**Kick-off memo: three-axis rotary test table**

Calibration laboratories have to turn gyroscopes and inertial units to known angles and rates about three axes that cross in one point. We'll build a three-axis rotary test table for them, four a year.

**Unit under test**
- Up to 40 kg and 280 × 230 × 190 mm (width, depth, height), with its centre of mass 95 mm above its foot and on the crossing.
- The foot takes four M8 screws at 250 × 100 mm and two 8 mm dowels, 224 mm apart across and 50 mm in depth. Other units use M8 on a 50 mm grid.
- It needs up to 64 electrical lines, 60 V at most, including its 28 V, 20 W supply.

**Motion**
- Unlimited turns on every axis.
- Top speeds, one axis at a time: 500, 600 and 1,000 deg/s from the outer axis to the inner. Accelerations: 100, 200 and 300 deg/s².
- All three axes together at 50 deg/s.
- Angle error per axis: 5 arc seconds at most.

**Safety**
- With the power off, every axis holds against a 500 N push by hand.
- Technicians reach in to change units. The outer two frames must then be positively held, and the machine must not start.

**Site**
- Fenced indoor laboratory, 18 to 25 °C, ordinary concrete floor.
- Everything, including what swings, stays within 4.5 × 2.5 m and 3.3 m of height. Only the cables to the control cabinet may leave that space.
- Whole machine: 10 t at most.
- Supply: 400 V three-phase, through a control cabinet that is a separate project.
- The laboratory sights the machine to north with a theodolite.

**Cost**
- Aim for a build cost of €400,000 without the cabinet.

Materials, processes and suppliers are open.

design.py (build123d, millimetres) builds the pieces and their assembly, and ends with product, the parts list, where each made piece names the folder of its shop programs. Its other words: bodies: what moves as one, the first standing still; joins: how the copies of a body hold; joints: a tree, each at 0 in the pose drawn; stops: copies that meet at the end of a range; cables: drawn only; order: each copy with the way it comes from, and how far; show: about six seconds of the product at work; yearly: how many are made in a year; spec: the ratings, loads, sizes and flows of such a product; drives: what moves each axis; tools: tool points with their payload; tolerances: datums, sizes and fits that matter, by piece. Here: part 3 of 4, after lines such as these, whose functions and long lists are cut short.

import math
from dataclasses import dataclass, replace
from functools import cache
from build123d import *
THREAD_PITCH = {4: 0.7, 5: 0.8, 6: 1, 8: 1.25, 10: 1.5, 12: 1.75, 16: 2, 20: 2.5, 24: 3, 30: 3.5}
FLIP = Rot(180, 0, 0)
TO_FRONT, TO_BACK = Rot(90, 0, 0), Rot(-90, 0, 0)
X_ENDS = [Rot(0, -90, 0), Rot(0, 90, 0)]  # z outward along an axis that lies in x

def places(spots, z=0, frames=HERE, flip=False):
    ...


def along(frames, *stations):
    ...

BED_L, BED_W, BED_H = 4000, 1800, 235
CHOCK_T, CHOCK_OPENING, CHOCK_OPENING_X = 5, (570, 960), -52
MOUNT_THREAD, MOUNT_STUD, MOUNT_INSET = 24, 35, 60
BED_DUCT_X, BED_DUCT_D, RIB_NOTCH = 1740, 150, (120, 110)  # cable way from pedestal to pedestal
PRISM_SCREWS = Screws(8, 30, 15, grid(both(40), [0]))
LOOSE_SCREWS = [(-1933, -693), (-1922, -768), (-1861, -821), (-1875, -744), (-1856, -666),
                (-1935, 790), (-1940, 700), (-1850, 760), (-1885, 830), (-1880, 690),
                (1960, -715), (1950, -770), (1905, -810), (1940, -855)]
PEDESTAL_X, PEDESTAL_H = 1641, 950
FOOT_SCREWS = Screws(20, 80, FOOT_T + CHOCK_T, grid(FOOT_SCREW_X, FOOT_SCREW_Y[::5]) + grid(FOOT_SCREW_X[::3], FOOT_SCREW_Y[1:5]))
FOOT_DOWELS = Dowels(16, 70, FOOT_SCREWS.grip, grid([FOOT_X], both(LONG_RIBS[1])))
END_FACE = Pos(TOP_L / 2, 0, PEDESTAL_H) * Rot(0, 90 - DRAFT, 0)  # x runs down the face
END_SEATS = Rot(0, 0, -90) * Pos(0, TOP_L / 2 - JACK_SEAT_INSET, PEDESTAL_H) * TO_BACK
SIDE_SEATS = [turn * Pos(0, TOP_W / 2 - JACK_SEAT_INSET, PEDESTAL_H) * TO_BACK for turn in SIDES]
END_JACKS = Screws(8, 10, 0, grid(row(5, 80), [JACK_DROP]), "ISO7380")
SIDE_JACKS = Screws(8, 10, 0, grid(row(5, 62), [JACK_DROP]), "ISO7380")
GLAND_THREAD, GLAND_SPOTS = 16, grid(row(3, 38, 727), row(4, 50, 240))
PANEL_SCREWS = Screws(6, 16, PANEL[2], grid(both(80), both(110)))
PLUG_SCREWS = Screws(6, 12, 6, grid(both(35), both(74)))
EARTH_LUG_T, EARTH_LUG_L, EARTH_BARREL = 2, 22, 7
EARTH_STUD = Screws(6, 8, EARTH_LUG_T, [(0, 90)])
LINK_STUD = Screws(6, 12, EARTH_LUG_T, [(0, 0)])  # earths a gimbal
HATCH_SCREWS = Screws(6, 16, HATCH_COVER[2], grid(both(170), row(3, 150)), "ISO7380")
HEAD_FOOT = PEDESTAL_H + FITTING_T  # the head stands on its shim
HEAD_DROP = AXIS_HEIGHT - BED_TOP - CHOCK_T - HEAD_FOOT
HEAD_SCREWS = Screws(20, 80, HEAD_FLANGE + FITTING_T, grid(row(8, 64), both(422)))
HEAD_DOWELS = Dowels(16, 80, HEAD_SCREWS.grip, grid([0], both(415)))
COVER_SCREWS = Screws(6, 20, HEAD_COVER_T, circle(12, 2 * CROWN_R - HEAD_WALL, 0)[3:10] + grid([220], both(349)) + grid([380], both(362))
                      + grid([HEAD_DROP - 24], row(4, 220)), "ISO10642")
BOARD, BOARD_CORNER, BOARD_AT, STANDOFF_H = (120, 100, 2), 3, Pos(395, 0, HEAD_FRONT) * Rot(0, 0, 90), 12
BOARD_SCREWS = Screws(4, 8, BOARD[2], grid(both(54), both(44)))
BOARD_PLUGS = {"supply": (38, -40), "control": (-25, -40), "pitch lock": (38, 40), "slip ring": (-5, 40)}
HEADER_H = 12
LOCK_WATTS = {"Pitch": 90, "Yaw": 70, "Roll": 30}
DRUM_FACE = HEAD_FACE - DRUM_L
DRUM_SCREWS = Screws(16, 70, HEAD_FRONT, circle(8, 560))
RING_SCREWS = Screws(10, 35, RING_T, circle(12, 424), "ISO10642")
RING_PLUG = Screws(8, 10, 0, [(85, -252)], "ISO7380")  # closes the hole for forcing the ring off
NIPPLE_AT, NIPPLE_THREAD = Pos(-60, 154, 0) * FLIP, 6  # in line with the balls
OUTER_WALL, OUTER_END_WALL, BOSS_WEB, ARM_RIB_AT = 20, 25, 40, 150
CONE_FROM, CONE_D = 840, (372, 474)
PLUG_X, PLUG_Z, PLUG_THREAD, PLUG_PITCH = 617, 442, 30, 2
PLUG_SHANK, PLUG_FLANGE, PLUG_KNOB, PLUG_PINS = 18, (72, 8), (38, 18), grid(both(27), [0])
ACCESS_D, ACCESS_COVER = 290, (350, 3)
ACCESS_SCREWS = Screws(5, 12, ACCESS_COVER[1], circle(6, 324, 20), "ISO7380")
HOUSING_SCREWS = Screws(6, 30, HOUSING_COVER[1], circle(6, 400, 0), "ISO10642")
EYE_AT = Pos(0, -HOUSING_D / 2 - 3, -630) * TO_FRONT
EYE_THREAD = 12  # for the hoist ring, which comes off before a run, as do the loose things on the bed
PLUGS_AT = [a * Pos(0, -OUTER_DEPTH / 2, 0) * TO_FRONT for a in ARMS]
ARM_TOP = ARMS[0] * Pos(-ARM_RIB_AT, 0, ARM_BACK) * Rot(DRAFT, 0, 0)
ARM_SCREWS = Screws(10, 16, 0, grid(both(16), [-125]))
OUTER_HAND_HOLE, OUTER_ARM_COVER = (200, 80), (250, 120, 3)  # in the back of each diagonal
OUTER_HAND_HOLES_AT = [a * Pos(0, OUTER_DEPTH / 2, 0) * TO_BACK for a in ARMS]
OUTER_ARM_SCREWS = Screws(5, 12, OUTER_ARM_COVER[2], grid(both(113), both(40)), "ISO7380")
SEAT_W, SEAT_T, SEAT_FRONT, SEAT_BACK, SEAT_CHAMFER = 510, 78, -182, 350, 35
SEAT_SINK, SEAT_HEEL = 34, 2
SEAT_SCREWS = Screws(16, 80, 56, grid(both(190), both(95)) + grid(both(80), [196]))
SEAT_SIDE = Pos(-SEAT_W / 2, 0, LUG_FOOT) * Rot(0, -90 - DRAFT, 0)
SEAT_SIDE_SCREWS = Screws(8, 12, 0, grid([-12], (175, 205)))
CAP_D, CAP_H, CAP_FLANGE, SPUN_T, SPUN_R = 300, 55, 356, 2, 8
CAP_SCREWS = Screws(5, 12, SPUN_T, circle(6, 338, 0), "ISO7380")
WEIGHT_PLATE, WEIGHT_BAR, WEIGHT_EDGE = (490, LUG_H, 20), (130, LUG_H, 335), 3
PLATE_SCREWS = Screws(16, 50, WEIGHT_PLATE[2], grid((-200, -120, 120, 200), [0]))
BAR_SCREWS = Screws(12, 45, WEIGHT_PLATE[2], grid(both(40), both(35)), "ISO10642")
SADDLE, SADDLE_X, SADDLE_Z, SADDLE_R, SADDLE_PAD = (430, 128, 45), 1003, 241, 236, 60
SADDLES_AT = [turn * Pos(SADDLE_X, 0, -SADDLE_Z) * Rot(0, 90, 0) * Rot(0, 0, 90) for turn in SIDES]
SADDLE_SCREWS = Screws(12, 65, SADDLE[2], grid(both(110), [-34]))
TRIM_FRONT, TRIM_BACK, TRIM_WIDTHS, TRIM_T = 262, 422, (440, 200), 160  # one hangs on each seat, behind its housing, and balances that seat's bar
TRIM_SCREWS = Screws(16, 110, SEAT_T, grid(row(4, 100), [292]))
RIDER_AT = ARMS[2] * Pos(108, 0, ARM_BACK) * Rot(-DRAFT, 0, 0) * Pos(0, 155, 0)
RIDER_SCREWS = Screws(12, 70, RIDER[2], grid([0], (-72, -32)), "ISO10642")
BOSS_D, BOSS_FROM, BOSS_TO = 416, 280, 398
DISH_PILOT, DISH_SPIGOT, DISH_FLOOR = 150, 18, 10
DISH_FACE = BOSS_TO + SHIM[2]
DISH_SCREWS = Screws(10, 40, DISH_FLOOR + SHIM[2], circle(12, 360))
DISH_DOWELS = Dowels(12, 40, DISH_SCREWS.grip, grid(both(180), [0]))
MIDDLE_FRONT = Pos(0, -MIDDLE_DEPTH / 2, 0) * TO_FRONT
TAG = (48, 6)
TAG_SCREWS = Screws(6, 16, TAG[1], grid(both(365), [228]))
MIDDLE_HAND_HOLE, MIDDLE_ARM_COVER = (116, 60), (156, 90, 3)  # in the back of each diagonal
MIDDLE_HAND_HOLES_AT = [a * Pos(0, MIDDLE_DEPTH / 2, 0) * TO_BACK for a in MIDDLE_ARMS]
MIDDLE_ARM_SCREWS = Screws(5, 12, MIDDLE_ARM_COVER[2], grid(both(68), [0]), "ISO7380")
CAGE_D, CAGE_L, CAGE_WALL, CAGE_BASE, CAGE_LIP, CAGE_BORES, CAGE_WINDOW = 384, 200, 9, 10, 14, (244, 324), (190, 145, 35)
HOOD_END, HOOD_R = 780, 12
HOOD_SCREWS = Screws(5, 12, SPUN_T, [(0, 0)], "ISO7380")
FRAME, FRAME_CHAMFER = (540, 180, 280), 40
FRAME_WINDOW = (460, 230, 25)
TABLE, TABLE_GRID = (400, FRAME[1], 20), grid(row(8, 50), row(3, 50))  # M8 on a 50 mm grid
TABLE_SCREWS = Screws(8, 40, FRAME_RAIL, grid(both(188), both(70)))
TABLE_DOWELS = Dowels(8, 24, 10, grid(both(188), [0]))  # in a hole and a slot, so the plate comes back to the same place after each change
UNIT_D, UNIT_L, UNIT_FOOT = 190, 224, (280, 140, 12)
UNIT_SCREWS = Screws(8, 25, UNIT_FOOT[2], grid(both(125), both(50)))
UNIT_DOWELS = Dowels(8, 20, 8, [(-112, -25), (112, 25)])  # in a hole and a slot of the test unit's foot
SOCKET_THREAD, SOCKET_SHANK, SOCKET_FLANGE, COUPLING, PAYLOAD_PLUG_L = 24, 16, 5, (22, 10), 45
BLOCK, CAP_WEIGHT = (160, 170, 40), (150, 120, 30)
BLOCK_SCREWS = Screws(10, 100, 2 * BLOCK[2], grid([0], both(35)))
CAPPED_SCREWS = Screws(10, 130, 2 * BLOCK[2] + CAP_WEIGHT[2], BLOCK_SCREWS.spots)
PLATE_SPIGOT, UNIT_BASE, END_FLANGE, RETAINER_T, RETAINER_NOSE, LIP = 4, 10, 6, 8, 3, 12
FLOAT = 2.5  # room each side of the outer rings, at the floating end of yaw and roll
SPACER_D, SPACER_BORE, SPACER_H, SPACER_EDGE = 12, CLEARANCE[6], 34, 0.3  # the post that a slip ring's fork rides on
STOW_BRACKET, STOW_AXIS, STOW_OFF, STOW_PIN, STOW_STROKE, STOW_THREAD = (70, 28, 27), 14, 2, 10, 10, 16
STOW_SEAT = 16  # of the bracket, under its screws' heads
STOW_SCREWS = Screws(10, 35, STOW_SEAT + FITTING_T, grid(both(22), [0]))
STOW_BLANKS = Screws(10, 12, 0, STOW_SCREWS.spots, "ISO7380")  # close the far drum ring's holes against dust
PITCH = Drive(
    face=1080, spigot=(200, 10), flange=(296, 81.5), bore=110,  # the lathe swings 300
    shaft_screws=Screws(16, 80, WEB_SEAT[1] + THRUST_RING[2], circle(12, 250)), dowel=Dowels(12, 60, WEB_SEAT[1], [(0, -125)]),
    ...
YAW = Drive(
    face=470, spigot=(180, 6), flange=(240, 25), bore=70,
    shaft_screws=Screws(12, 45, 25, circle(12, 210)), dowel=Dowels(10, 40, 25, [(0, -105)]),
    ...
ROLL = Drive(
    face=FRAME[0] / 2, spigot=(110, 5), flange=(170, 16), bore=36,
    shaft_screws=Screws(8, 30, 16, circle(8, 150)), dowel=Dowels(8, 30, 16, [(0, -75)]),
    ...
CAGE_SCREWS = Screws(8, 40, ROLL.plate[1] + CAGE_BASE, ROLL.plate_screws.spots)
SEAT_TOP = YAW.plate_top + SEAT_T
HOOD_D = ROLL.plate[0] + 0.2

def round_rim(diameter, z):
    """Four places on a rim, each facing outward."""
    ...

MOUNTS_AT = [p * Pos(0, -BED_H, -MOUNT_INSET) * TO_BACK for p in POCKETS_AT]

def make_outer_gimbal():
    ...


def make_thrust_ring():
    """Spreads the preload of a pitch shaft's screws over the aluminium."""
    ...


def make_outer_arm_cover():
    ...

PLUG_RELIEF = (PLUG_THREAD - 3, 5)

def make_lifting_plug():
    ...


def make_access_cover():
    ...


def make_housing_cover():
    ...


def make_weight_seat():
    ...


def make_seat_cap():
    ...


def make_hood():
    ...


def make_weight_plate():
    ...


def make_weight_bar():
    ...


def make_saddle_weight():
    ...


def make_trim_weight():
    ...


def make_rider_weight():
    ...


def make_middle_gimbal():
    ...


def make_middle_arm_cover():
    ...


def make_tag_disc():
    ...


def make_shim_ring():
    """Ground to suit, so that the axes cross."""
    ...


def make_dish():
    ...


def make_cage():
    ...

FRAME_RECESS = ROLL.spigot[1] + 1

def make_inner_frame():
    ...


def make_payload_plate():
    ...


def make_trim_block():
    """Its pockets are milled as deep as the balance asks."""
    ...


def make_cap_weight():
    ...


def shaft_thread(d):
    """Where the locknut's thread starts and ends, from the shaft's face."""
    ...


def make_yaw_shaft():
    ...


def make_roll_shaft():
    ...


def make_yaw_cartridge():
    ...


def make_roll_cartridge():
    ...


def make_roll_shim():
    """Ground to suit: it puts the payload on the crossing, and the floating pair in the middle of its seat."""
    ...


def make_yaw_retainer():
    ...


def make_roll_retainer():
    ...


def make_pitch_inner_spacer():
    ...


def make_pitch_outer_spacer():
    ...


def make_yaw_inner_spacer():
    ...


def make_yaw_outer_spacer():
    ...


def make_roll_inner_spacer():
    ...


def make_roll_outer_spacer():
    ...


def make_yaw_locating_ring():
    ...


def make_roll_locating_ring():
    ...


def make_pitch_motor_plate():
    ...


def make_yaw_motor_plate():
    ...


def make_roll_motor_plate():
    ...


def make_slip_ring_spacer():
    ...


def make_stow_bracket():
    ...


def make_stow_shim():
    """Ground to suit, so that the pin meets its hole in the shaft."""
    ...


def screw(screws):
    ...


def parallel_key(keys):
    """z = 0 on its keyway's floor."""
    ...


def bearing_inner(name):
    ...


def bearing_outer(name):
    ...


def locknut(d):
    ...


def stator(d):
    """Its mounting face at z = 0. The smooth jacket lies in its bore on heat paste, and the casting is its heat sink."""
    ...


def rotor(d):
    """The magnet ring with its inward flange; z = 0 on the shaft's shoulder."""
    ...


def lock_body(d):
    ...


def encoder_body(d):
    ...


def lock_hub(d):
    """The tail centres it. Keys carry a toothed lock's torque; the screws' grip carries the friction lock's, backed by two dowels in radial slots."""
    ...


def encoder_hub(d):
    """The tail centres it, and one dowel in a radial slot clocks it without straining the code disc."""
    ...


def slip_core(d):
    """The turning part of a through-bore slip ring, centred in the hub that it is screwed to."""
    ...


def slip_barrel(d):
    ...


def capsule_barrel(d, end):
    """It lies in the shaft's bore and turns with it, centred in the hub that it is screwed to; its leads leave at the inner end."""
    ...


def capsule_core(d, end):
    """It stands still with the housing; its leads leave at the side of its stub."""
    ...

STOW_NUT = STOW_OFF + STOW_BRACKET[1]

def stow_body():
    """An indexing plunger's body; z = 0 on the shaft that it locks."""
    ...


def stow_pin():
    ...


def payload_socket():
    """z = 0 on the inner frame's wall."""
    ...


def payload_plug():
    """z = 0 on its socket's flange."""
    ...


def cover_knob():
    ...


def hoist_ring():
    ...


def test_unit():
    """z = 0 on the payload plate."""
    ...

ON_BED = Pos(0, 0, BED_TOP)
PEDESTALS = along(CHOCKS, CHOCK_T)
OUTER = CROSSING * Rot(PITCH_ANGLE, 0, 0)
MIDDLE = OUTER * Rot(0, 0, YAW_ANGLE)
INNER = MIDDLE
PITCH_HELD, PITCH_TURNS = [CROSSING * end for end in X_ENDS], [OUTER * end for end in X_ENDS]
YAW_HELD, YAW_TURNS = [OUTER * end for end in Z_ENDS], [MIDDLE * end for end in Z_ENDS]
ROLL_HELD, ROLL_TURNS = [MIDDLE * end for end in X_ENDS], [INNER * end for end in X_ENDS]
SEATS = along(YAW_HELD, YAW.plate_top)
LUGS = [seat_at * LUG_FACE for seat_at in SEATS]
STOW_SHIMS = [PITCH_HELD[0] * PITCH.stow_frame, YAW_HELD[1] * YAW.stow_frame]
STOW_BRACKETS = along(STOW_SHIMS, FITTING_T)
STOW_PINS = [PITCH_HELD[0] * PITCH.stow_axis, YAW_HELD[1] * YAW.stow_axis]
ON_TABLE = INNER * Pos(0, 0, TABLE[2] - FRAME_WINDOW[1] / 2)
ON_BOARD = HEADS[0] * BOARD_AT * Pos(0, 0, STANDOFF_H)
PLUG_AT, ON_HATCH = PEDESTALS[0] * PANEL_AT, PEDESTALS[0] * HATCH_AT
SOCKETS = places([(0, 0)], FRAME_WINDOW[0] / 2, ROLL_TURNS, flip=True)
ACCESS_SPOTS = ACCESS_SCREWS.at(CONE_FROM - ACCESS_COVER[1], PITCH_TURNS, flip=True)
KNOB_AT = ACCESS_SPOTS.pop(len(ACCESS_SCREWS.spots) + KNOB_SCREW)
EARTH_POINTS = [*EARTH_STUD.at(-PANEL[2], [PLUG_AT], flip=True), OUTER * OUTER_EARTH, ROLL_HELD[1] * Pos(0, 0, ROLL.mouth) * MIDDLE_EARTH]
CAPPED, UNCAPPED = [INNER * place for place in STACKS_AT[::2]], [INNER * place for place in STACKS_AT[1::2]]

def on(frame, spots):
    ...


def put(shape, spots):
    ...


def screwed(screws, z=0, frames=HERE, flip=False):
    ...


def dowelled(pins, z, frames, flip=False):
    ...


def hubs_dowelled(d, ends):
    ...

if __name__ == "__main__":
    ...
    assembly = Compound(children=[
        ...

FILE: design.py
        *put(make_thrust_ring(), along(PITCH_TURNS, PITCH.face - PITCH.shaft_screws.grip)),  # Thrust ring
        *screwed(PITCH.shaft_screws, PITCH.face - PITCH.shaft_screws.grip, PITCH_TURNS, flip=True),  # Pitch shaft screw
        *dowelled(PITCH.dowel, PITCH.face - PITCH.dowel.grip, PITCH_TURNS, flip=True),  # Pitch dowel
        *put(bearing_inner(PITCH.bearing), along(PITCH_TURNS, PITCH.first, PITCH.second)),  # Pitch bearing inner
        *put(bearing_outer(PITCH.bearing), along(PITCH_HELD, PITCH.first, PITCH.second)),  # Pitch bearing outer
        *put(make_pitch_inner_spacer(), along(PITCH_TURNS, PITCH.second - PITCH.gap)),  # Pitch inner spacer
        *put(make_pitch_outer_spacer(), along(PITCH_HELD, PITCH.second - PITCH.gap) + along(PITCH_HELD[:1], DRUM_FACE, PITCH.last)),  # Pitch outer spacer
        *put(locknut(PITCH), along(PITCH_TURNS, PITCH.last)),  # Pitch locknut
        *put(stator(PITCH), along(PITCH_HELD, PITCH.stator_top)),  # Pitch stator
        *put(rotor(PITCH), along(PITCH_TURNS, PITCH.shoulder)),  # Pitch rotor
        *screwed(PITCH.rotor_screws, PITCH.shoulder + PITCH.rotor[1], PITCH_TURNS),  # Pitch rotor screw
        *put(make_pitch_motor_plate(), along(PITCH_HELD, PITCH.mouth)),  # Pitch motor plate
        *screwed(PITCH.plate_screws, PITCH.plate_top, PITCH_HELD),  # Pitch plate screw
        *screwed(PITCH.stator_screws, PITCH.plate_top, PITCH_HELD),  # Pitch stator screw
        PITCH_HELD[0] * Pos(0, 0, PITCH.plate_top) * lock_body(PITCH),  # Pitch lock body-1
        PITCH_TURNS[0] * Pos(0, 0, PITCH.plate_top) * lock_hub(PITCH),  # Pitch lock disc-1
        PITCH_HELD[1] * Pos(0, 0, PITCH.plate_top) * encoder_body(PITCH),  # Pitch encoder body-1
        PITCH_TURNS[1] * Pos(0, 0, PITCH.plate_top) * encoder_hub(PITCH),  # Pitch encoder disc-1
        *screwed(PITCH.unit_screws, PITCH.plate_top + UNIT_BASE, PITCH_HELD),  # Pitch unit screw
        *dowelled(PITCH.unit_dowel, PITCH.plate_top + PITCH.unit_dowel.grip, PITCH_HELD),  # Pitch unit dowel
        *hubs_dowelled(PITCH, PITCH_TURNS),  # Pitch tail dowel
        PITCH_TURNS[0] * Pos(0, 0, PITCH.slip_foot) * capsule_barrel(PITCH, 0),  # Pitch slip ring barrel-1
        PITCH_HELD[0] * Pos(0, 0, PITCH.slip_foot) * capsule_core(PITCH, 0),  # Pitch slip ring core-1
        PITCH_TURNS[1] * Pos(0, 0, PITCH.slip_foot) * capsule_barrel(PITCH, 1),  # Pitch signal ring barrel-1
        PITCH_HELD[1] * Pos(0, 0, PITCH.slip_foot) * capsule_core(PITCH, 1),  # Pitch signal ring core-1
        *screwed(PITCH.tail_screws, PITCH.slip_foot + END_FLANGE, PITCH_TURNS),  # Pitch tail screw
        *screwed(PITCH.ear_screws, PITCH.unit_top + SPACER_H, PITCH_HELD),  # Pitch ear screw
        *put(make_slip_ring_spacer(), [at for d, ends in ((PITCH, PITCH_HELD), (YAW, YAW_HELD), (ROLL, ROLL_HELD)) for at in d.ear_screws.at(d.unit_top, ends)]),  # Slip ring spacer
        *put(make_stow_shim(), STOW_SHIMS),  # Stow shim
        *put(make_stow_bracket(), STOW_BRACKETS),  # Stow bracket
        *screwed(STOW_SCREWS, STOW_SEAT, STOW_BRACKETS),  # Stow bracket screw
        *screwed(STOW_BLANKS, 0, [PITCH_HELD[1] * PITCH.stow_frame]),  # Blanking screw
        *put(stow_body(), STOW_PINS),  # Stow plunger
        *put(stow_pin(), STOW_PINS),  # Stow pin
        # the outer gimbal
        OUTER * make_outer_gimbal(),  # Outer gimbal-1
        *put(make_lifting_plug(), on(OUTER, PLUGS_AT)),  # Lifting plug
        OUTER * EYE_AT * hoist_ring(),  # Hoist ring-1
        *put(make_access_cover(), along(PITCH_TURNS, CONE_FROM - ACCESS_COVER[1])),  # Access cover
        *put(screw(ACCESS_SCREWS), ACCESS_SPOTS),  # Access cover screw
        KNOB_AT * cover_knob(),  # Cover knob-1
        *put(make_outer_arm_cover(), on(OUTER, OUTER_HAND_HOLES_AT)),  # Outer arm cover
        *screwed(OUTER_ARM_SCREWS, OUTER_ARM_COVER[2], on(OUTER, OUTER_HAND_HOLES_AT)),  # Outer arm cover screw
        *screwed(ARM_SCREWS, 0, [OUTER * ARM_TOP]),  # Arm screw
        *put(make_housing_cover(), along(YAW_HELD, YAW.stow)),  # Housing cover
        *screwed(HOUSING_SCREWS, YAW.stow, YAW_HELD, flip=True),  # Housing cover screw
        *put(make_saddle_weight(), on(OUTER, SADDLES_AT)),  # Saddle weight
        *screwed(SADDLE_SCREWS, SADDLE[2], on(OUTER, SADDLES_AT)),  # Saddle screw
        *put(make_trim_weight(), along(SEATS, -TRIM_T)),  # Trim weight
        *screwed(TRIM_SCREWS, SEAT_T, SEATS),  # Trim screw
        OUTER * RIDER_AT * make_rider_weight(),  # Rider weight-1
        *screwed(RIDER_SCREWS, RIDER_SCREWS.grip, [OUTER * RIDER_AT]),  # Rider screw
        *put(make_weight_seat(), SEATS),  # Weight seat
        *screwed(SEAT_SCREWS, SEAT_T - SEAT_SINK, SEATS),  # Seat screw

        *screwed(SEAT_SIDE_SCREWS, 0, [seat_at * SEAT_SIDE for seat_at in SEATS]),  # Seat side screw
        *put(make_seat_cap(), places([(0, 0)], SEAT_TOP + CAP_H, YAW_HELD, flip=True)),  # Seat cap
        *screwed(CAP_SCREWS, SEAT_TOP + SPUN_T, YAW_HELD),  # Seat cap screw
        *put(make_weight_plate(), LUGS),  # Weight plate
        *screwed(PLATE_SCREWS, WEIGHT_PLATE[2], LUGS),  # Weight plate screw
        *put(make_weight_bar(), along(LUGS, WEIGHT_PLATE[2])),  # Weight bar
        *screwed(BAR_SCREWS, 0, LUGS, flip=True),  # Weight bar screw
        # the yaw drives
        *put(make_yaw_shaft(), along(YAW_TURNS, YAW.face)),  # Yaw shaft
        *screwed(YAW.shaft_screws, YAW.face + YAW.flange[1], YAW_TURNS),  # Yaw shaft screw
        *dowelled(YAW.dowel, YAW.face + YAW.flange[1], YAW_TURNS),  # Yaw dowel
        *put(make_yaw_cartridge(), along(YAW_HELD, YAW.cartridge[2])),  # Yaw cartridge
        *put(bearing_inner(YAW.bearing), along(YAW_TURNS, YAW.first, YAW.second)),  # Yaw bearing inner
        *put(bearing_outer(YAW.bearing), along(YAW_HELD, YAW.first, YAW.second)),  # Yaw bearing outer
        *put(make_yaw_inner_spacer(), along(YAW_TURNS, YAW.second - YAW.gap)),  # Yaw inner spacer
        *put(make_yaw_outer_spacer(), along(YAW_HELD, YAW.second - YAW.gap)),  # Yaw outer spacer
        *put(make_yaw_locating_ring(), along([YAW_HELD[YAW.located]], YAW.first - FLOAT, YAW.last)),  # Yaw locating ring
        *put(make_yaw_retainer(), along(YAW_HELD, YAW.cartridge_top)),  # Yaw retainer
        *screwed(YAW.cartridge_screws, YAW.cartridge_top + RETAINER_T, YAW_HELD),  # Yaw cartridge screw
        *put(locknut(YAW), along(YAW_TURNS, YAW.last)),  # Yaw locknut
        *put(stator(YAW), along(YAW_HELD, YAW.stator_top)),  # Yaw stator
        *put(rotor(YAW), along(YAW_TURNS, YAW.shoulder)),  # Yaw rotor
        *screwed(YAW.rotor_screws, YAW.shoulder + YAW.rotor[1], YAW_TURNS),  # Yaw rotor screw
        *put(make_yaw_motor_plate(), along(YAW_HELD, YAW.mouth)),  # Yaw motor plate
        *screwed(YAW.plate_screws, YAW.plate_top, YAW_HELD),  # Yaw plate screw
        *screwed(YAW.stator_screws, YAW.plate_top, YAW_HELD),  # Yaw stator screw
        YAW_HELD[0] * Pos(0, 0, YAW.plate_top) * lock_body(YAW),  # Yaw lock body-1
        YAW_TURNS[0] * Pos(0, 0, YAW.plate_top) * lock_hub(YAW),  # Yaw lock disc-1
        YAW_HELD[1] * Pos(0, 0, YAW.plate_top) * encoder_body(YAW),  # Yaw encoder body-1
        YAW_TURNS[1] * Pos(0, 0, YAW.plate_top) * encoder_hub(YAW),  # Yaw encoder disc-1
        *screwed(YAW.unit_screws, YAW.plate_top + UNIT_BASE, YAW_HELD),  # Yaw unit screw
        *dowelled(YAW.unit_dowel, YAW.plate_top + YAW.unit_dowel.grip, YAW_HELD),  # Yaw unit dowel
        *hubs_dowelled(YAW, YAW_TURNS),  # Yaw tail dowel
        *put(parallel_key(YAW.keys), on(YAW_TURNS[YAW.located], YAW.keyways())),  # Yaw key
        YAW_TURNS[0] * Pos(0, 0, YAW.slip_foot) * capsule_barrel(YAW, 0),  # Yaw slip ring barrel-1
        YAW_HELD[0] * Pos(0, 0, YAW.slip_foot) * capsule_core(YAW, 0),  # Yaw slip ring core-1
        YAW_TURNS[1] * Pos(0, 0, YAW.slip_foot) * capsule_barrel(YAW, 1),  # Yaw signal ring barrel-1
        YAW_HELD[1] * Pos(0, 0, YAW.slip_foot) * capsule_core(YAW, 1),  # Yaw signal ring core-1
        *screwed(YAW.tail_screws, YAW.slip_foot + END_FLANGE, YAW_TURNS),  # Yaw tail screw
        *screwed(YAW.ear_screws, YAW.unit_top + SPACER_H, YAW_HELD),  # Yaw ear screw
        # the middle gimbal
        MIDDLE * make_middle_gimbal(),  # Middle gimbal-1
        *put(make_tag_disc(), TAG_SCREWS.at(0, [MIDDLE * MIDDLE_FRONT])),  # Tag disc
        *screwed(TAG_SCREWS, TAG[1], [MIDDLE * MIDDLE_FRONT]),  # Tag screw
        *put(make_middle_arm_cover(), on(MIDDLE, MIDDLE_HAND_HOLES_AT)),  # Middle arm cover
        *screwed(MIDDLE_ARM_SCREWS, MIDDLE_ARM_COVER[2], on(MIDDLE, MIDDLE_HAND_HOLES_AT)),  # Middle arm cover screw
        *put(make_shim_ring(), along(YAW_TURNS, BOSS_TO)),  # Shim ring
        *put(make_dish(), along(YAW_TURNS, DISH_FACE)),  # Dish
        *screwed(DISH_SCREWS, DISH_FACE + DISH_FLOOR, YAW_TURNS),  # Dish screw
        *dowelled(DISH_DOWELS, DISH_FACE + DISH_FLOOR, YAW_TURNS),  # Dish dowel
        ROLL_HELD[0] * Pos(0, 0, ROLL.plate_top) * make_cage(),  # Cage-1
        *screwed(CAGE_SCREWS, ROLL.plate_top + CAGE_BASE, ROLL_HELD[:1]),  # Cage screw
        ROLL_HELD[1] * Pos(0, 0, HOOD_END - SPUN_T) * FLIP * make_hood(),  # Hood-1
        *screwed(HOOD_SCREWS, 0, on(ROLL_HELD[1], round_rim(HOOD_D + 2 * SPUN_T, ROLL.mouth + ROLL.plate[1] / 2))),  # Hood screw
        # the roll drive
        *put(make_roll_shaft(), along(ROLL_TURNS, ROLL.face)),  # Roll shaft
        *screwed(ROLL.shaft_screws, ROLL.face + ROLL.flange[1], ROLL_TURNS),  # Roll shaft screw
        *dowelled(ROLL.dowel, ROLL.face + ROLL.flange[1], ROLL_TURNS),  # Roll dowel
        *put(make_roll_shim(), along(ROLL_HELD, ROLL.floor)),  # Roll shim
        *put(make_roll_cartridge(), along(ROLL_HELD, ROLL.cartridge[2])),  # Roll cartridge
        *put(bearing_inner(ROLL.bearing), along(ROLL_TURNS, ROLL.first, ROLL.second)),  # Roll bearing inner
        *put(bearing_outer(ROLL.bearing), along(ROLL_HELD, ROLL.first, ROLL.second)),  # Roll bearing outer
        *put(make_roll_inner_spacer(), along(ROLL_TURNS, ROLL.second - ROLL.gap)),  # Roll inner spacer
        *put(make_roll_outer_spacer(), along(ROLL_HELD, ROLL.second - ROLL.gap)),  # Roll outer spacer
        *put(make_roll_locating_ring(), along([ROLL_HELD[ROLL.located]], ROLL.first - FLOAT, ROLL.last)),  # Roll locating ring
        *put(make_roll_retainer(), along(ROLL_HELD, ROLL.cartridge_top)),  # Roll retainer
        *screwed(ROLL.cartridge_screws, ROLL.cartridge_top + RETAINER_T, ROLL_HELD),  # Roll cartridge screw
        *put(locknut(ROLL), along(ROLL_TURNS, ROLL.last)),  # Roll locknut
        *put(stator(ROLL), along(ROLL_HELD, ROLL.stator_top)),  # Roll stator
        *put(rotor(ROLL), along(ROLL_TURNS, ROLL.shoulder)),  # Roll rotor
        *screwed(ROLL.rotor_screws, ROLL.shoulder + ROLL.rotor[1], ROLL_TURNS),  # Roll rotor screw
        *put(make_roll_motor_plate(), along(ROLL_HELD, ROLL.mouth)),  # Roll motor plate
        *screwed(ROLL.plate_screws, ROLL.plate_top, ROLL_HELD[1:]),  # Roll plate screw
        *screwed(ROLL.stator_screws, ROLL.plate_top, ROLL_HELD),  # Roll stator screw
        ROLL_HELD[0] * Pos(0, 0, ROLL.plate_top) * encoder_body(ROLL),  # Roll encoder body-1
        ROLL_TURNS[0] * Pos(0, 0, ROLL.plate_top) * encoder_hub(ROLL),  # Roll encoder disc-1
        ROLL_HELD[1] * Pos(0, 0, ROLL.plate_top) * lock_body(ROLL),  # Roll lock body-1
        ROLL_TURNS[1] * Pos(0, 0, ROLL.plate_top) * lock_hub(ROLL),  # Roll lock disc-1
        *screwed(ROLL.unit_screws, ROLL.plate_top + UNIT_BASE, ROLL_HELD),  # Roll unit screw
        *dowelled(ROLL.unit_dowel, ROLL.plate_top + ROLL.unit_dowel.grip, ROLL_HELD),  # Roll unit dowel
        *hubs_dowelled(ROLL, ROLL_TURNS),  # Roll tail dowel
        *put(parallel_key(ROLL.keys), on(ROLL_TURNS[ROLL.located], ROLL.keyways())),  # Roll key
        *put(slip_barrel(ROLL), along(ROLL_HELD, ROLL.slip_foot)),  # Roll slip ring barrel
        *put(slip_core(ROLL), along(ROLL_TURNS, ROLL.slip_foot)),  # Roll slip ring core
        *screwed(ROLL.tail_screws, ROLL.slip_foot + END_FLANGE, ROLL_TURNS),  # Roll tail screw
        *screwed(ROLL.ear_screws, ROLL.unit_top + SPACER_H, ROLL_HELD),  # Roll ear screw
        # the inner frame
        INNER * make_inner_frame(),  # Inner frame-1
        *put(payload_socket(), SOCKETS),  # Payload socket
        *put(payload_plug(), along(SOCKETS, SOCKET_FLANGE)),  # Payload plug
        *dowelled(TABLE_DOWELS, TABLE_DOWELS.grip - TABLE[2], [ON_TABLE]),  # Payload plate dowel
        ON_TABLE * Pos(0, 0, -TABLE[2]) * make_payload_plate(),  # Payload plate-1
        *screwed(TABLE_SCREWS, -FRAME[2] / 2, [INNER], flip=True),  # Payload plate screw
        ON_TABLE * test_unit(),  # Test unit-1
        *screwed(UNIT_SCREWS, UNIT_FOOT[2], [ON_TABLE]),  # Test unit screw
        *dowelled(UNIT_DOWELS, UNIT_DOWELS.grip, [ON_TABLE]),  # Test unit dowel
        *put(make_trim_block(), along(CAPPED + UNCAPPED[1:], 0, BLOCK[2])),  # Trim block
        *put(make_trim_block(), along(UNCAPPED[:1], 0, BLOCK[2])),  # Dark trim block
        *put(make_cap_weight(), along(CAPPED, 2 * BLOCK[2])),  # Cap weight
        *screwed(CAPPED_SCREWS, CAPPED_SCREWS.grip, CAPPED),  # Cap weight screw
        *screwed(BLOCK_SCREWS, BLOCK_SCREWS.grip, UNCAPPED),  # Trim block screw
    ])


# ================================================================ the pieces
WHITE, BLACK_STEEL, BLACK_ALUMINIUM = "#dcdcd4 paint", "blackened steel", "#1c1d22 anodised aluminium"
IRON, CAST_ALUMINIUM, PLATE_ALUMINIUM, SHEET_ALUMINIUM = "cast iron", "aluminium A356", "aluminium 6061-T6", "aluminium 5052-H32"
MILD, C45, ALLOY, FREE_CUTTING = "mild steel S235", "steel C45", "alloy steel 42CrMo4", "free-cutting steel 11SMnPb30"


def made(material, finish, *names):
    return {name: {"folder": name.lower().replace(" ", "_"), "material": material, "finish": finish} for name in names}


def bought(name, finish, grams, threads=(), material="steel"):
    return {"bought": name, "finish": finish, "material": material, "grams": grams, **({"threads": list(threads)} if threads else {})}


def thread(male, d, pitch, start, end, spot=(0, 0)):
    return {"male": male, "d": d, "pitch": pitch, "from": [*spot, start], "to": [*spot, end]}


def threads_for(screws, z):
    return [thread(False, screws.m, THREAD_PITCH[screws.m], z, z - screws.reach, spot) for spot in screws.spots]


def standard(sets, finish=BLACK_STEEL):
    return {name: {"bought": fasteners.name, "finish": finish} for name, fasteners in sets.items()}


def slip_ring(piece, name, grams):
    return {f"{piece} barrel": bought(name, BLACK_ALUMINIUM, grams * 3 // 5, material="aluminium"),
            f"{piece} core": bought(name, "#3a3a3c anodised aluminium", grams * 2 // 5, material="aluminium")}


def drive_pieces(axis, d, motor, brake, torque, grams):
    """What is bought for one axis; grams: bearing, nut, stator, rotor, lock, encoder, slip ring."""
    bearing = f"angular contact ball bearing {d.bearing} P4, {d.rings[0]} x {d.rings[1]} x {d.rings[2]}" + ", non-contact seals, greased for life" * bool(d.cartridge)
    motor = f"frameless torque motor {d.stator[0]} x {d.stator[2]}, 400 V, {motor}, with thermistor"
    lock = f"spring-applied {brake} {d.lock_d} x {d.unit_h}, 24 V, {torque} N m, {LOCK_WATTS[axis]} W"
    encoder = f"absolute ring encoder 26 bit, two opposed read heads, hollow shaft {d.tail}, 5 V"
    if d.capsule:
        power, signal = (f"flanged slip ring {d.capsule[0]} x {length} with torque arm, {ways} ways" for length, ways in zip(d.capsule_lengths, d.ways))
        rings = {**slip_ring(f"{axis} slip ring", f"{power}, 25 A, 600 V", grams[6]), **slip_ring(f"{axis} signal ring", f"{signal}, 2 A, 60 V", grams[6])}
    else:
        rings = slip_ring(f"{axis} slip ring", f"through-bore slip ring {d.slip[0]} x {d.slip[1]} with torque arm, {d.ways[0]} ways, 5 A, 60 V", grams[6])
    ears = threads_for(d.ear_screws, d.unit_h)
    return {
        f"{axis} bearing inner": bought(bearing, "steel", grams[0] // 2), f"{axis} bearing outer": bought(bearing, "steel", grams[0] // 2),
        f"{axis} locknut": bought(f"precision locknut M{d.rings[0]}x{d.nut[2]} with locking screws", BLACK_STEEL, grams[1], [thread(False, d.rings[0], d.nut[2], 0, d.nut[1])]),
        f"{axis} stator": bought(motor, "copper", grams[2], threads_for(d.stator_screws, 0)), f"{axis} rotor": bought(motor, "dark grey paint", grams[3]),
        f"{axis} lock body": bought(lock, BLACK_STEEL, grams[4] * 4 // 5, ears), f"{axis} lock disc": bought(lock, "steel", grams[4] // 5),
        f"{axis} encoder body": bought(encoder, "aluminium", grams[5] * 3 // 4, ears, "aluminium"), f"{axis} encoder disc": bought(encoder, "steel", grams[5] // 4), **rings,
        **standard({f"{axis} shaft screw": d.shaft_screws, f"{axis} rotor screw": d.rotor_screws, f"{axis} stator screw": d.stator_screws, f"{axis} plate screw": d.plate_screws,
                    f"{axis} unit screw": d.unit_screws, f"{axis} tail screw": d.tail_screws, f"{axis} ear screw": d.ear_screws}),
        **standard({f"{axis} dowel": d.dowel, f"{axis} unit dowel": d.unit_dowel, f"{axis} tail dowel": d.tail_dowels}, "steel")}


def xyz(place, point=(0, 0, 0)):
    return [round(v, 3) for v in (place * Pos(*point)).position]


def way(place, sign=1, axis=(0, 0, 1)):
    return [round(sign * v, 6) for v in (place * Pos(*axis)).position - place.position]


STOW_PLUNGER = f"indexing plunger M{STOW_THREAD}x1.5, pin {STOW_PIN}, with rest position and two-channel switch"
PAYLOAD_CONNECTOR = "circular connector, 37 poles, 5 A"
PIECES = {
    **made(IRON, WHITE, "Bed", "Entry pedestal", "Plain pedestal", "Head", "Drum", "Weight seat"),
    **made(CAST_ALUMINIUM, WHITE, "Outer gimbal", "Middle gimbal"), **made(CAST_ALUMINIUM, "#26262a paint", "Cage"),
    **made(SHEET_ALUMINIUM, WHITE, "Head cover", "Access cover", "Housing cover", "Hatch cover", "Outer arm cover", "Middle arm cover", "Tag disc"),
    **made("aluminium 3003-H14", WHITE, "Seat cap"), **made("aluminium 3003-H14", BLACK_ALUMINIUM, "Hood"),
    **made(PLATE_ALUMINIUM, WHITE, "Dish"), **made(PLATE_ALUMINIUM, "aluminium", "Trim block", "Pitch motor plate"),
    **made(PLATE_ALUMINIUM, BLACK_ALUMINIUM, "Inner frame", "Payload plate", "Yaw motor plate", "Roll motor plate", "Cap weight"),
    "Dark trim block": {"folder": "trim_block", "material": PLATE_ALUMINIUM, "finish": BLACK_ALUMINIUM},
    **made(MILD, BLACK_STEEL, "Drum ring", "Shim ring", "Weight plate", "Weight bar", "Saddle weight", "Rider weight", "Spare weight", "Stow bracket", "Stow shim"),
    **made(MILD, WHITE, "Connector panel", "Transport pad", "Trim weight", "Head shim"), **made(MILD, "zinc steel", "Thrust ring"),
    **made(ALLOY, "steel", "Pitch shaft", "Yaw shaft"), **made(ALLOY, BLACK_STEEL, "Roll shaft"),
    **made(C45, "steel", "Yaw cartridge", "Roll cartridge", "Yaw retainer", "Roll retainer"),
    **made(ALLOY, "steel", *[f"{axis} {side} spacer" for axis in ("Pitch", "Yaw", "Roll") for side in ("inner", "outer")]),
    **made(FREE_CUTTING, WHITE, "Lifting plug"), **made(FREE_CUTTING, BLACK_STEEL, "Slip ring spacer"),
    **made("FR4", "green plastic", "Lock board"), **made(MILD, "steel", "Roll shim", "Yaw locating ring", "Roll locating ring"),
    **drive_pieces("Pitch", PITCH, "390 N m, 1600 N m peak, 12 A", "brake", 800, (12000, 6500, 34000, 18000, 38000, 12000, 5500)),
    **drive_pieces("Yaw", YAW, "63 N m, 275 N m peak, 4 A", "tooth brake", 2000, (2700, 1400, 13000, 6000, 20000, 6000, 2000)),
    **drive_pieces("Roll", ROLL, "28 N m, 120 N m peak, 4 A", "tooth brake", 300, (800, 700, 7000, 3000, 7500, 3600, 4000)),
    "Yaw key": bought(YAW.keys.name, "steel", 66), "Roll key": bought(ROLL.keys.name, "steel", 17),
    "Stow plunger": bought(STOW_PLUNGER, BLACK_STEEL, 50, [thread(True, STOW_THREAD, 1.5, 2, STOW_NUT)]), "Stow pin": bought(STOW_PLUNGER, "red plastic", 45),
    "Levelling mount": bought("wedge levelling mount 40 kN, M24 stud", "#1e1f1e paint", 4200, [thread(True, MOUNT_THREAD, 3, 0, MOUNT_STUD)], IRON),
    "Foot chock": bought("filled epoxy resin for chocking machine feet, poured", WHITE, 2900, material="resin"),
    "Transport screw": bought("socket cap screw M30x80, ISO 4762", BLACK_STEEL, 760),
    "Reference prism": bought("north reference prism 40 mm on an adjustable seat", "steel", 900),
    "Hoist ring": bought("swivel hoist ring M12", "steel", 420, [thread(True, EYE_THREAD, THREAD_PITCH[EYE_THREAD], 0, -18)]),
    "Power plug": bought("heavy-duty modular connector size 48 B, 18 poles 70 A 690 V, 12 signal poles and earth, base and hood", "#eeeeea paint", 900, material="aluminium"),
    "Gland": {"bought": f"GLAND M{GLAND_THREAD}", "finish": "chrome"},
    "Payload socket": bought(f"{PAYLOAD_CONNECTOR}, panel socket", BLACK_ALUMINIUM, 35, [thread(True, SOCKET_THREAD, 1.5, 0, -SOCKET_SHANK),
                                                                                        thread(True, COUPLING[0], 1, SOCKET_FLANGE, SOCKET_FLANGE + COUPLING[1])], "aluminium"),
    "Payload plug": bought(f"{PAYLOAD_CONNECTOR}, keyed cable plug", BLACK_ALUMINIUM, 45, [thread(False, COUPLING[0], 1, 1, COUPLING[1])], "aluminium"),
    "Grease nipple": bought("grease nipple M6, DIN 71412 A", "zinc steel", 3, [thread(True, NIPPLE_THREAD, THREAD_PITCH[NIPPLE_THREAD], 0, -6)]),
    "Cover knob": bought(f"knurled knob with stud M{ACCESS_SCREWS.m}x{ACCESS_SCREWS.length}", "black plastic", 15,
                         [thread(True, ACCESS_SCREWS.m, THREAD_PITCH[ACCESS_SCREWS.m], 0, -ACCESS_SCREWS.length)]),
    "Earth lug": bought("ring terminal M6 with toothed washer", "brass", 4, material="copper"),
    "Board standoff": bought("hexagon standoff M4x12, male and female", "brass", 4, [thread(True, 4, 0.7, 0, -7), thread(False, 4, 0.7, STANDOFF_H, STANDOFF_H - 9)], "brass"),
    "Test unit": {**bought("inertial measurement unit under test, 28 V 20 W", "#5a4038 paint", 14000, material="aluminium"), "prop": True},
    **standard({"Prism screw": PRISM_SCREWS, "Foot screw": FOOT_SCREWS, "Panel screw": PANEL_SCREWS, "Plug screw": PLUG_SCREWS, "Head screw": HEAD_SCREWS,
                "Board screw": BOARD_SCREWS, "Drum screw": DRUM_SCREWS, "Drum ring screw": RING_SCREWS, "Stow bracket screw": STOW_SCREWS, "Blanking screw": STOW_BLANKS,
                "Saddle screw": SADDLE_SCREWS, "Trim screw": TRIM_SCREWS, "Arm screw": ARM_SCREWS, "Rider screw": RIDER_SCREWS,
                "Seat screw": SEAT_SCREWS, "Seat side screw": SEAT_SIDE_SCREWS,
                "Weight plate screw": PLATE_SCREWS, "Weight bar screw": BAR_SCREWS, "Yaw cartridge screw": YAW.cartridge_screws, "Roll cartridge screw": ROLL.cartridge_screws,
                "Tag screw": TAG_SCREWS, "Dish screw": DISH_SCREWS, "Cage screw": CAGE_SCREWS, "Hood screw": HOOD_SCREWS,
                "Payload plate screw": TABLE_SCREWS, "Cap weight screw": CAPPED_SCREWS, "Trim block screw": BLOCK_SCREWS}),
    **standard({"End jack screw": END_JACKS, "Side jack screw": SIDE_JACKS, "Head cover screw": COVER_SCREWS, "Access cover screw": ACCESS_SCREWS,
                "Housing cover screw": HOUSING_SCREWS, "Seat cap screw": CAP_SCREWS, "Hatch screw": HATCH_SCREWS,
                "Outer arm cover screw": OUTER_ARM_SCREWS, "Middle arm cover screw": MIDDLE_ARM_SCREWS}, WHITE),
    **standard({"Ring jack screw": RING_PLUG, "Earth stud": EARTH_STUD, "Gimbal earth stud": LINK_STUD, "Test unit screw": UNIT_SCREWS}, "zinc steel"),
    **standard({"Foot dowel": FOOT_DOWELS, "Head dowel": HEAD_DOWELS, "Dish dowel": DISH_DOWELS, "Payload plate dowel": TABLE_DOWELS, "Test unit dowel": UNIT_DOWELS}, "steel")}
for axis, drive in (("Pitch", PITCH), ("Yaw", YAW), ("Roll", ROLL)):
    PIECES[f"{axis} shaft"]["threads"] = [thread(True, drive.rings[0], drive.nut[2], *shaft_thread(drive))]
PIECES["Lifting plug"]["threads"] = [thread(True, PLUG_THREAD, PLUG_PITCH, -PLUG_RELIEF[1], -PLUG_SHANK)]
PIECES["Inner frame"]["threads"] = [{"male": False, "d": SOCKET_THREAD, "pitch": 1.5, "from": xyz(p, (0, 0, FRAME_WINDOW[0] / 2)), "to": xyz(p, (0, 0, ROLL.face - FRAME_RECESS))}
                                    for p in X_ENDS]
PIECES["Outer gimbal"]["threads"] = [{"male": False, "d": PLUG_THREAD, "pitch": PLUG_PITCH, "from": xyz(p), "to": xyz(p, (0, 0, -OUTER_WALL))} for p in PLUGS_AT]


# ================================================================ the order of assembly
def copies(name, count=1, lot=0):
    """The names of the copies of one lot: lot 1 of 8 screws are numbers 9 to 16."""
    return [f"{name}-{lot * count + k + 1}" for k in range(count)]


def step(names, place=None, travel=60, sign=1):
    """These come in along the z of that place."""
    return {"put": names, **({"from": way(place, sign), "travel": travel} if place else {})}


def fasten(name, fasteners, place, lot=0, sign=1):
    return step(copies(name, len(fasteners.spots), lot), place, fasteners.length + 5, sign)


def fasten_inside(name, fasteners, place, lot, travel):
    """These are brought in from the front, and then along the z of that place."""
    return {"put": copies(name, len(fasteners.spots), lot), "path": [way(place, travel), way(OUTER * TO_FRONT, 1100)]}


def group(name, steps, place, travel, sign=1):
    return [{"group": name, "steps": steps}, step([f"@{name}"], place, travel, sign)]


def bearing_steps(axis, end, place, order, travel, sign):
    first, second = ([f"{axis} bearing inner-{2 * end + k}", f"{axis} bearing outer-{2 * end + k}"] for k in order)
    return [step(names, place, travel, sign) for names in (first, [f"{axis} inner spacer-{end + 1}", f"{axis} outer spacer-{end + 1}"], second)]


def motor_steps(axis, d, place, lot):
    return [step([f"{axis} stator-{lot + 1}", f"{axis} rotor-{lot + 1}"], place, 320), fasten_inside(f"{axis} rotor screw", d.rotor_screws, place, lot, 200)]


def plate_steps(axis, d, place, end, lot):
    return [step([f"{axis} motor plate-{end + 1}"], place, 130), fasten(f"{axis} plate screw", d.plate_screws, place, lot), fasten(f"{axis} stator screw", d.stator_screws, place, end)]


def tail_hosts(axis, d):
    """The shaft that each tail dowel stands in."""
    return [f"{axis} shaft-{end + 1}" for end in (0, 1) for _ in d.hub_dowels(end).spots]


def tail_steps(axis, d, place, end):
    """The lock or the encoder, and the slip ring, whose fork slides over its post."""
    unit, post = "lock" if end == d.located else "encoder", 2 * (PITCH, YAW, ROLL).index(d) + end + 1
    kind, number = ("signal", 1) if d.capsule and end else ("slip", end + 1)
    travel = d.capsule_lengths[end] + 10 if d.capsule else 50
    pins = [f"{axis} tail dowel-{k + 1}" for k, host in enumerate(tail_hosts(axis, d)) if host == f"{axis} shaft-{end + 1}"]
    keyways = on(place, d.keyways()) if d.keys and end == d.located else []
    return [*[step([f"{axis} key-{k + 1}"], keyway, 20) for k, keyway in enumerate(keyways)],
            fasten(f"{axis} unit dowel", d.unit_dowel, place, end), step([f"{axis} {unit} body-1", f"{axis} {unit} disc-1"], place, 100),
            step(copies(f"{axis} unit screw", len(d.unit_screws.spots), end), place, 110), *[step(pins, place, d.tail_dowels.length + 5)] * bool(pins),
            step([f"Slip ring spacer-{post}"], place, 20), fasten(f"{axis} ear screw", d.ear_screws, place, end),
            step([f"{axis} {kind} ring barrel-{number}", f"{axis} {kind} ring core-{number}"], place, travel),
            step(copies(f"{axis} tail screw", len(d.tail_screws.spots), end), place, 110)]


def stow_steps(lot):
    latch = [step(copies("Stow bracket", 1, lot)), step([f"Stow plunger-{lot + 1}", f"Stow pin-{lot + 1}"], STOW_PINS[lot], 40)]
    return [step(copies("Stow shim", 1, lot), STOW_SHIMS[lot], 20), *group(f"stow latch {lot + 1}", latch, STOW_BRACKETS[lot], 90),
            fasten("Stow bracket screw", STOW_SCREWS, STOW_BRACKETS[lot], lot)]


def arm_cover_steps(gimbal, screws, frame):
    back = frame * TO_BACK
    return [step(copies(f"{gimbal} arm cover", 4), back, 20), step(copies(f"{gimbal} arm cover screw", 4 * len(screws.spots)), back, 20)]


def earth_steps(lot):
    names, place = (f"Earth lug-{lot + 1}", f"Gimbal earth stud-{lot}" if lot else "Earth stud-1"), EARTH_POINTS[lot]
    return [{"put": [name], "path": [way(place, 450), way(OUTER * TO_FRONT, 1100)]} if lot == 1 else step([name], place, 20) for name in names]


def shaft_steps(axis, d, place, end):
    """The shaft goes in through the housing's bore, and the cartridge with its bearings over it."""
    under, over = ([step([name], place, 100)] * (end == d.located) for name in copies(f"{axis} locating ring", 2))
    cartridge_steps = [step([f"{axis} cartridge-{end + 1}"]), *under, *bearing_steps(axis, end, place, (1, 2), 90, 1), *over, step([f"{axis} retainer-{end + 1}"], place, 20)]
    return [step([f"{axis} shaft-{end + 1}"], place, 320), fasten_inside(f"{axis} dowel", d.dowel, place, end, 400),
            fasten_inside(f"{axis} shaft screw", d.shaft_screws, place, end, 400), *[step([f"{axis} shim-{end + 1}"], place, 320)] * bool(d.shim),
            *group(f"{axis} cartridge {end + 1}", cartridge_steps, place, 300),
            fasten_inside(f"{axis} cartridge screw", d.cartridge_screws, place, end, 300),
            step([f"{axis} locknut-{end + 1}"], place, 220)]


def pedestal_steps(end):
    place, face = PEDESTALS[end], PEDESTALS[end] * END_FACE
    steps = [step([("Entry pedestal-1", "Plain pedestal-1")[end]]), fasten("End jack screw", END_JACKS, place * END_SEATS, end),
             *[fasten("Side jack screw", SIDE_JACKS, place * side, 2 * end + k) for k, side in enumerate(SIDE_SEATS)]]
    panel = [step(["Connector panel-1"], face, 20, -1), fasten("Panel screw", PANEL_SCREWS, face, sign=-1), *earth_steps(0)]
    entry = [step(["Power plug-1"], face, 40), fasten("Plug screw", PLUG_SCREWS, face), step(copies("Gland", len(GLAND_SPOTS)), face, 20),
             step(["Hatch cover-1"], ON_HATCH, 20), fasten("Hatch screw", HATCH_SCREWS, ON_HATCH)]
    return [{"put": [f"Foot chock-{end + 1}"], "in_place": "poured"}, *group(f"pedestal {end + 1}", steps + panel * (not end), place, 60),
            fasten("Foot dowel", FOOT_DOWELS, place, end), fasten("Foot screw", FOOT_SCREWS, place, end),
            *entry * (not end), step([f"Head shim-{end + 1}"], place, 20)]


def head_steps(end):
    """The near bearings, at the lock, are shut in by two more spacers and locate the gimbal; the far ones float.
    Each head is shimmed and jacked into line before it is screwed down, and dowelled last."""
    place = PITCH_HELD[end]
    drive = [step([f"Drum-{end + 1}"]), *[step(["Pitch outer spacer-4"], place, 140, -1)] * (not end), *bearing_steps("Pitch", end, place, (2, 1), 140, -1),
             *[step(["Pitch outer spacer-3"], place, 30, -1)] * (not end), step([f"Drum ring-{end + 1}"], place, 20, -1), fasten("Drum ring screw", RING_SCREWS, place, end, -1),
             fasten("Ring jack screw", RING_PLUG, place, end, -1), step([f"Grease nipple-{end + 1}"], place, 20, -1),
             step([f"Pitch shaft-{end + 1}"], place, 470, -1), step([f"Pitch locknut-{end + 1}"], place, 330),
             *motor_steps("Pitch", PITCH, place, end), *plate_steps("Pitch", PITCH, place, end, end),
             *tail_steps("Pitch", PITCH, place, end), *([fasten("Blanking screw", STOW_BLANKS, place, sign=-1)] if end else stow_steps(0))]
    board = [step(copies("Board standoff", 4), place, 20), step(["Lock board-1"], place, 30), fasten("Board screw", BOARD_SCREWS, place)]
    head = [step([f"Head-{end + 1}"]), *board * (not end), *group(f"pitch drive {end + 1}", drive, place, 450, -1), fasten("Drum screw", DRUM_SCREWS, place, end)]
    return [*group(f"head {end + 1}", head, place, 40), fasten("Head screw", HEAD_SCREWS, PEDESTALS[end], end), fasten("Head dowel", HEAD_DOWELS, PEDESTALS[end], end),
            step([f"Head cover-{end + 1}"], place, 20), fasten("Head cover screw", COVER_SCREWS, place, end)]


def outer_steps():
    back, rider = OUTER * TO_BACK, OUTER * RIDER_AT
    steps = [step(["Outer gimbal-1"]), step(copies("Lifting plug", 4) + ["Hoist ring-1"], back, 30, -1), fasten("Arm screw", ARM_SCREWS, OUTER * ARM_TOP),
             step(["Rider weight-1"], rider, 20), fasten("Rider screw", RIDER_SCREWS, rider)]
    for end in (0, 1):
        steps += [step([f"Saddle weight-{end + 1}"], OUTER, 140, -1), fasten("Saddle screw", SADDLE_SCREWS, PITCH_TURNS[end], end),
                  step([f"Housing cover-{end + 1}"], YAW_HELD[end], 60, -1), fasten("Housing cover screw", HOUSING_SCREWS, YAW_HELD[end], end, -1)]
    return group("outer gimbal", steps + stow_steps(1), PITCH_TURNS[1], 40)


def trunnion_steps(end):
    place, count = PITCH_TURNS[end], len(ACCESS_SCREWS.spots)
    cover_screws = (copies("Access cover screw", 2 * count - 1) + ["Cover knob-1"])[end * count:][:count]
    return [fasten_inside("Pitch dowel", PITCH.dowel, place, end, -450), {"put": [f"Thrust ring-{end + 1}"], "path": [way(place, -450), way(OUTER * TO_FRONT, 1100)]},
            fasten_inside("Pitch shaft screw", PITCH.shaft_screws, place, end, -450), *earth_steps(1) * (not end),
            step([f"Access cover-{end + 1}"], place, 20, -1), step(cover_screws, place, 20, -1)]


def inner_steps():
    """The test unit is dowelled and screwed to its plate on the bench; the two slide in together, and drop onto the frame's dowels."""
    front = INNER * TO_FRONT
    table = [step(["Payload plate-1"]), fasten("Test unit dowel", UNIT_DOWELS, INNER), step(["Test unit-1"], INNER, 20), fasten("Test unit screw", UNIT_SCREWS, INNER)]
    sockets, plugs = ([{"put": [f"{name}-{end + 1}"], "path": [way(place, 20), way(front, 140)]} for end, place in enumerate(SOCKETS)] for name in ("Payload socket", "Payload plug"))
    steps = [step(["Inner frame-1"]), *sockets, fasten("Payload plate dowel", TABLE_DOWELS, INNER, sign=-1),
             {"group": "payload", "steps": table}, {"put": ["@payload"], "path": [way(INNER, TABLE_DOWELS.grip + 2), way(front, 220)]},
             fasten("Payload plate screw", TABLE_SCREWS, INNER, sign=-1), *plugs]
    for lot, place in enumerate(CAPPED):
        steps += [*[step([name], place, 20) for name in copies("Trim block", 2, lot) + copies("Cap weight", 1, lot)], fasten("Cap weight screw", CAPPED_SCREWS, place, lot)]
    for lot, names in enumerate((copies("Dark trim block", 2), copies("Trim block", 2, 2))):
        steps += [*[step([name], UNCAPPED[lot], 20) for name in names], fasten("Trim block screw", BLOCK_SCREWS, UNCAPPED[lot], lot)]
    return group("inner frame", steps, front, 340)

def middle_steps():
    (near, far), front = ROLL_HELD, MIDDLE * TO_FRONT
    steps = [step(["Middle gimbal-1"]), step(copies("Tag disc", 2), front, 20), fasten("Tag screw", TAG_SCREWS, front), *inner_steps(),
             *shaft_steps("Roll", ROLL, near, 0), *shaft_steps("Roll", ROLL, far, 1),
             *motor_steps("Roll", ROLL, near, 0), step(["Roll motor plate-1"], near, 100), fasten("Roll stator screw", ROLL.stator_screws, near),
             *tail_steps("Roll", ROLL, near, 0), step(["Cage-1"], near, 200), fasten("Cage screw", CAGE_SCREWS, near),
             *motor_steps("Roll", ROLL, far, 1), *plate_steps("Roll", ROLL, far, 1, 0), *earth_steps(2),
             *tail_steps("Roll", ROLL, far, 1), step(["Hood-1"], far, 250),
             *[fasten("Hood screw", HOOD_SCREWS, far * rim, lot) for lot, rim in enumerate(round_rim(HOOD_D, 0))]]
    for end, place in enumerate(YAW_TURNS):
        steps += [step([f"Shim ring-{end + 1}"], place, 20), step([f"Dish-{end + 1}"], place, 40), fasten("Dish dowel", DISH_DOWELS, place, end),
                  fasten("Dish screw", DISH_SCREWS, place, end)]
    return group("middle gimbal", steps, OUTER * TO_FRONT, 520)


def yaw_steps(end):
    place, lug = YAW_HELD[end], LUGS[end]
    weight = [step([f"Weight bar-{end + 1}"]), step([f"Weight plate-{end + 1}"], lug, 20, -1), fasten("Weight bar screw", BAR_SCREWS, lug, end, -1)]
    return [*shaft_steps("Yaw", YAW, place, end), *motor_steps("Yaw", YAW, place, end), *plate_steps("Yaw", YAW, place, end, end),
            *tail_steps("Yaw", YAW, YAW_TURNS[end], end),
            step([f"Weight seat-{end + 1}"], place, 140), fasten_inside("Seat screw", SEAT_SCREWS, place, end, 220), fasten("Seat side screw", SEAT_SIDE_SCREWS, SEATS[end] * SEAT_SIDE, end),
            step([f"Trim weight-{end + 1}"], OUTER * TO_BACK, 120), fasten_inside("Trim screw", TRIM_SCREWS, place, end, 220),
            step([f"Seat cap-{end + 1}"], place, 70), fasten_inside("Seat cap screw", CAP_SCREWS, place, end, 120),
            *group(f"counterweight {end + 1}", weight, lug, 30), fasten("Weight plate screw", PLATE_SCREWS, lug, end)]


OUTER_COVERS, MIDDLE_COVERS = arm_cover_steps("Outer", OUTER_ARM_SCREWS, OUTER), arm_cover_steps("Middle", MIDDLE_ARM_SCREWS, MIDDLE)
LOOSE = copies("Transport screw", len(LOOSE_SCREWS)) + ["Transport pad-1"]
ORDER = [step(["Bed-1"]), step(copies("Levelling mount", len(MOUNTS_AT)), ON_BED, 45, -1), step(["Reference prism-1"], ON_BED, 20), fasten("Prism screw", PRISM_SCREWS, ON_BED),
         *pedestal_steps(0), *pedestal_steps(1), *head_steps(0), *outer_steps(), *head_steps(1), *trunnion_steps(0), *trunnion_steps(1),
         *middle_steps(), *yaw_steps(0), *yaw_steps(1), *MIDDLE_COVERS, *OUTER_COVERS, step(LOOSE, ON_BED, 20), step(["Spare weight-1"], ON_BED, 20)]


# ================================================================ what moves as one
def named(steps):
    return [name for s in steps for name in (named(s["steps"]) if "group" in s else s["put"]) if not name.startswith("@")]


def turning(axis, steps):
    """Those among the steps' pieces that turn with the shafts of this axis."""
    kinds = ("shaft", "shaft screw", "dowel", "bearing inner", "inner spacer", "locknut", "rotor", "rotor screw", "lock disc", "encoder disc", "tail screw", "tail dowel", "key")
    kinds += ("slip ring core",) if axis == "Roll" else ("slip ring barrel", "signal ring barrel")
    return [name for name in named(steps) if name.rpartition("-")[0] in [f"{axis} {kind}" for kind in kinds]]


STOW = {"pitch stow pin": ["Stow pin-1"], "yaw stow pin": ["Stow pin-2"]}
INNER_BODY = named(inner_steps()) + turning("Roll", ORDER)
MIDDLE_BODY = [name for name in named(middle_steps() + MIDDLE_COVERS) + turning("Yaw", ORDER) if name not in INNER_BODY]
OUTER_BODY = [name for name in dict.fromkeys(named(outer_steps() + trunnion_steps(0) + trunnion_steps(1) + yaw_steps(0) + yaw_steps(1) + OUTER_COVERS) + turning("Pitch", ORDER))
              if name not in MIDDLE_BODY + STOW["yaw stow pin"]]
DOWELLED = {"Foot dowel": ["Bed-1"] * 4, "Head dowel": ["Entry pedestal-1"] * 2 + ["Plain pedestal-1"] * 2, "Pitch dowel": copies("Pitch shaft", 2),
            "Yaw dowel": copies("Dish", 2), "Roll dowel": ["Inner frame-1"] * 2, "Dish dowel": ["Middle gimbal-1"] * 4,
            "Payload plate dowel": ["Inner frame-1"] * 2, "Test unit dowel": ["Payload plate-1"] * 2,
            **{f"{axis} unit dowel": copies(f"{axis} motor plate", 2) for axis in ("Pitch", "Yaw", "Roll")},
            **{f"{axis} tail dowel": tail_hosts(axis, d) for axis, d in (("Pitch", PITCH), ("Yaw", YAW), ("Roll", ROLL))}}
KEYED = {f"{axis} key": [f"{axis} shaft-{d.located + 1}"] * len(d.keys.angles) for axis, d in (("Yaw", YAW), ("Roll", ROLL))}


def stow_joint(axis, lot, on_body, angle):
    return {"name": f"{axis} stow", "type": "slide", "on": on_body, "moves": f"{axis} stow pin", "at": xyz(STOW_PINS[lot], (0, 0, STOW_NUT)), "axis": way(STOW_PINS[lot], -1),
            "range": [0, STOW_STROKE], "after": {axis: -angle}, "holds_by": [f"Stow pin-{lot + 1}", f"Stow plunger-{lot + 1}"]}


# ================================================================ cables
def polar(radius, angle, z):
    return (radius * math.cos(math.radians(angle)), radius * math.sin(math.radians(angle)), z)


def rim(diameter, across):
    """How far out the rim of a round lies, this far off its middle."""
    return math.sqrt((diameter / 2) ** 2 - across**2)


def run(place, *corners):
    return [(place * Pos(*corner)).position for corner in corners]


def cable(body, d, finish, corners, radius=0):
    """Straight runs from corner to corner, with bends of a little over three diameters' radius, or wider where there is room."""
    legs = [b - a for a, b in zip(corners, corners[1:])]
    through = [(corners[0], legs[0])]
    for corner, before, after in zip(corners[1:], legs, legs[1:]):
        half = math.tan(math.radians(before.get_angle(after)) / 2)
        reach = max(3.3 * d * half, min(radius * half, 0.48 * before.length, 0.48 * after.length))
        through += [(corner - before.normalized() * reach, before), (corner + after.normalized() * reach, after)]
    through.append((corners[-1], legs[-1]))
    return {"d": d, "finish": finish, "through": [[body, [round(v, 2) for v in at], [round(v, 4) for v in heading.normalized()]] for at, heading in through]}


POWER, SIGNAL, EARTH = "black rubber", "#b4b4ae plastic", "#d8c52a plastic"
NEAR, FAR = PEDESTALS
AXIS_UP = HEAD_FOOT + HEAD_DROP
DUCT_LOW, DUCT_HIGH = PEDESTAL_H - 150, PEDESTAL_H + 110


def from_plug(y, inward):
    return run(PLUG_AT, (0, y, 0), (0, y, -inward))


def from_gland(number, inward):
    return run(NEAR * END_FACE, (*GLAND_SPOTS[number], 25), (*GLAND_SPOTS[number], -inward))


def to_lug(lot, start):
    return run(EARTH_POINTS[lot], *[(x, 0, EARTH_BARREL / 2 + 0.5) for x in (start, EARTH_LUG_L)])


def up_the_duct(x, y):
    return run(NEAR, (x, y, DUCT_LOW), (x, y, DUCT_HIGH))


def to_pitch_ring(pedestal_at, x, y):
    return run(pedestal_at, (x, y, DUCT_LOW), (x, y, AXIS_UP - rim(PITCH.capsule[1], y)))


def under_the_bed(y):
    """Down through the bed, along the notches in its ribs, and up the far pedestal."""
    low, x = RIB_NOTCH[1] / 2 - BED_H - CHOCK_T, BED_DUCT_X - PEDESTAL_X
    return run(NEAR, (x, y, 60), (x, y, low)) + run(FAR, (x, -y, low), (x, -y, 200))


def from_board(name, height):
    return run(ON_BOARD, (*BOARD_PLUGS[name], BOARD[2] + HEADER_H), (*BOARD_PLUGS[name], height))
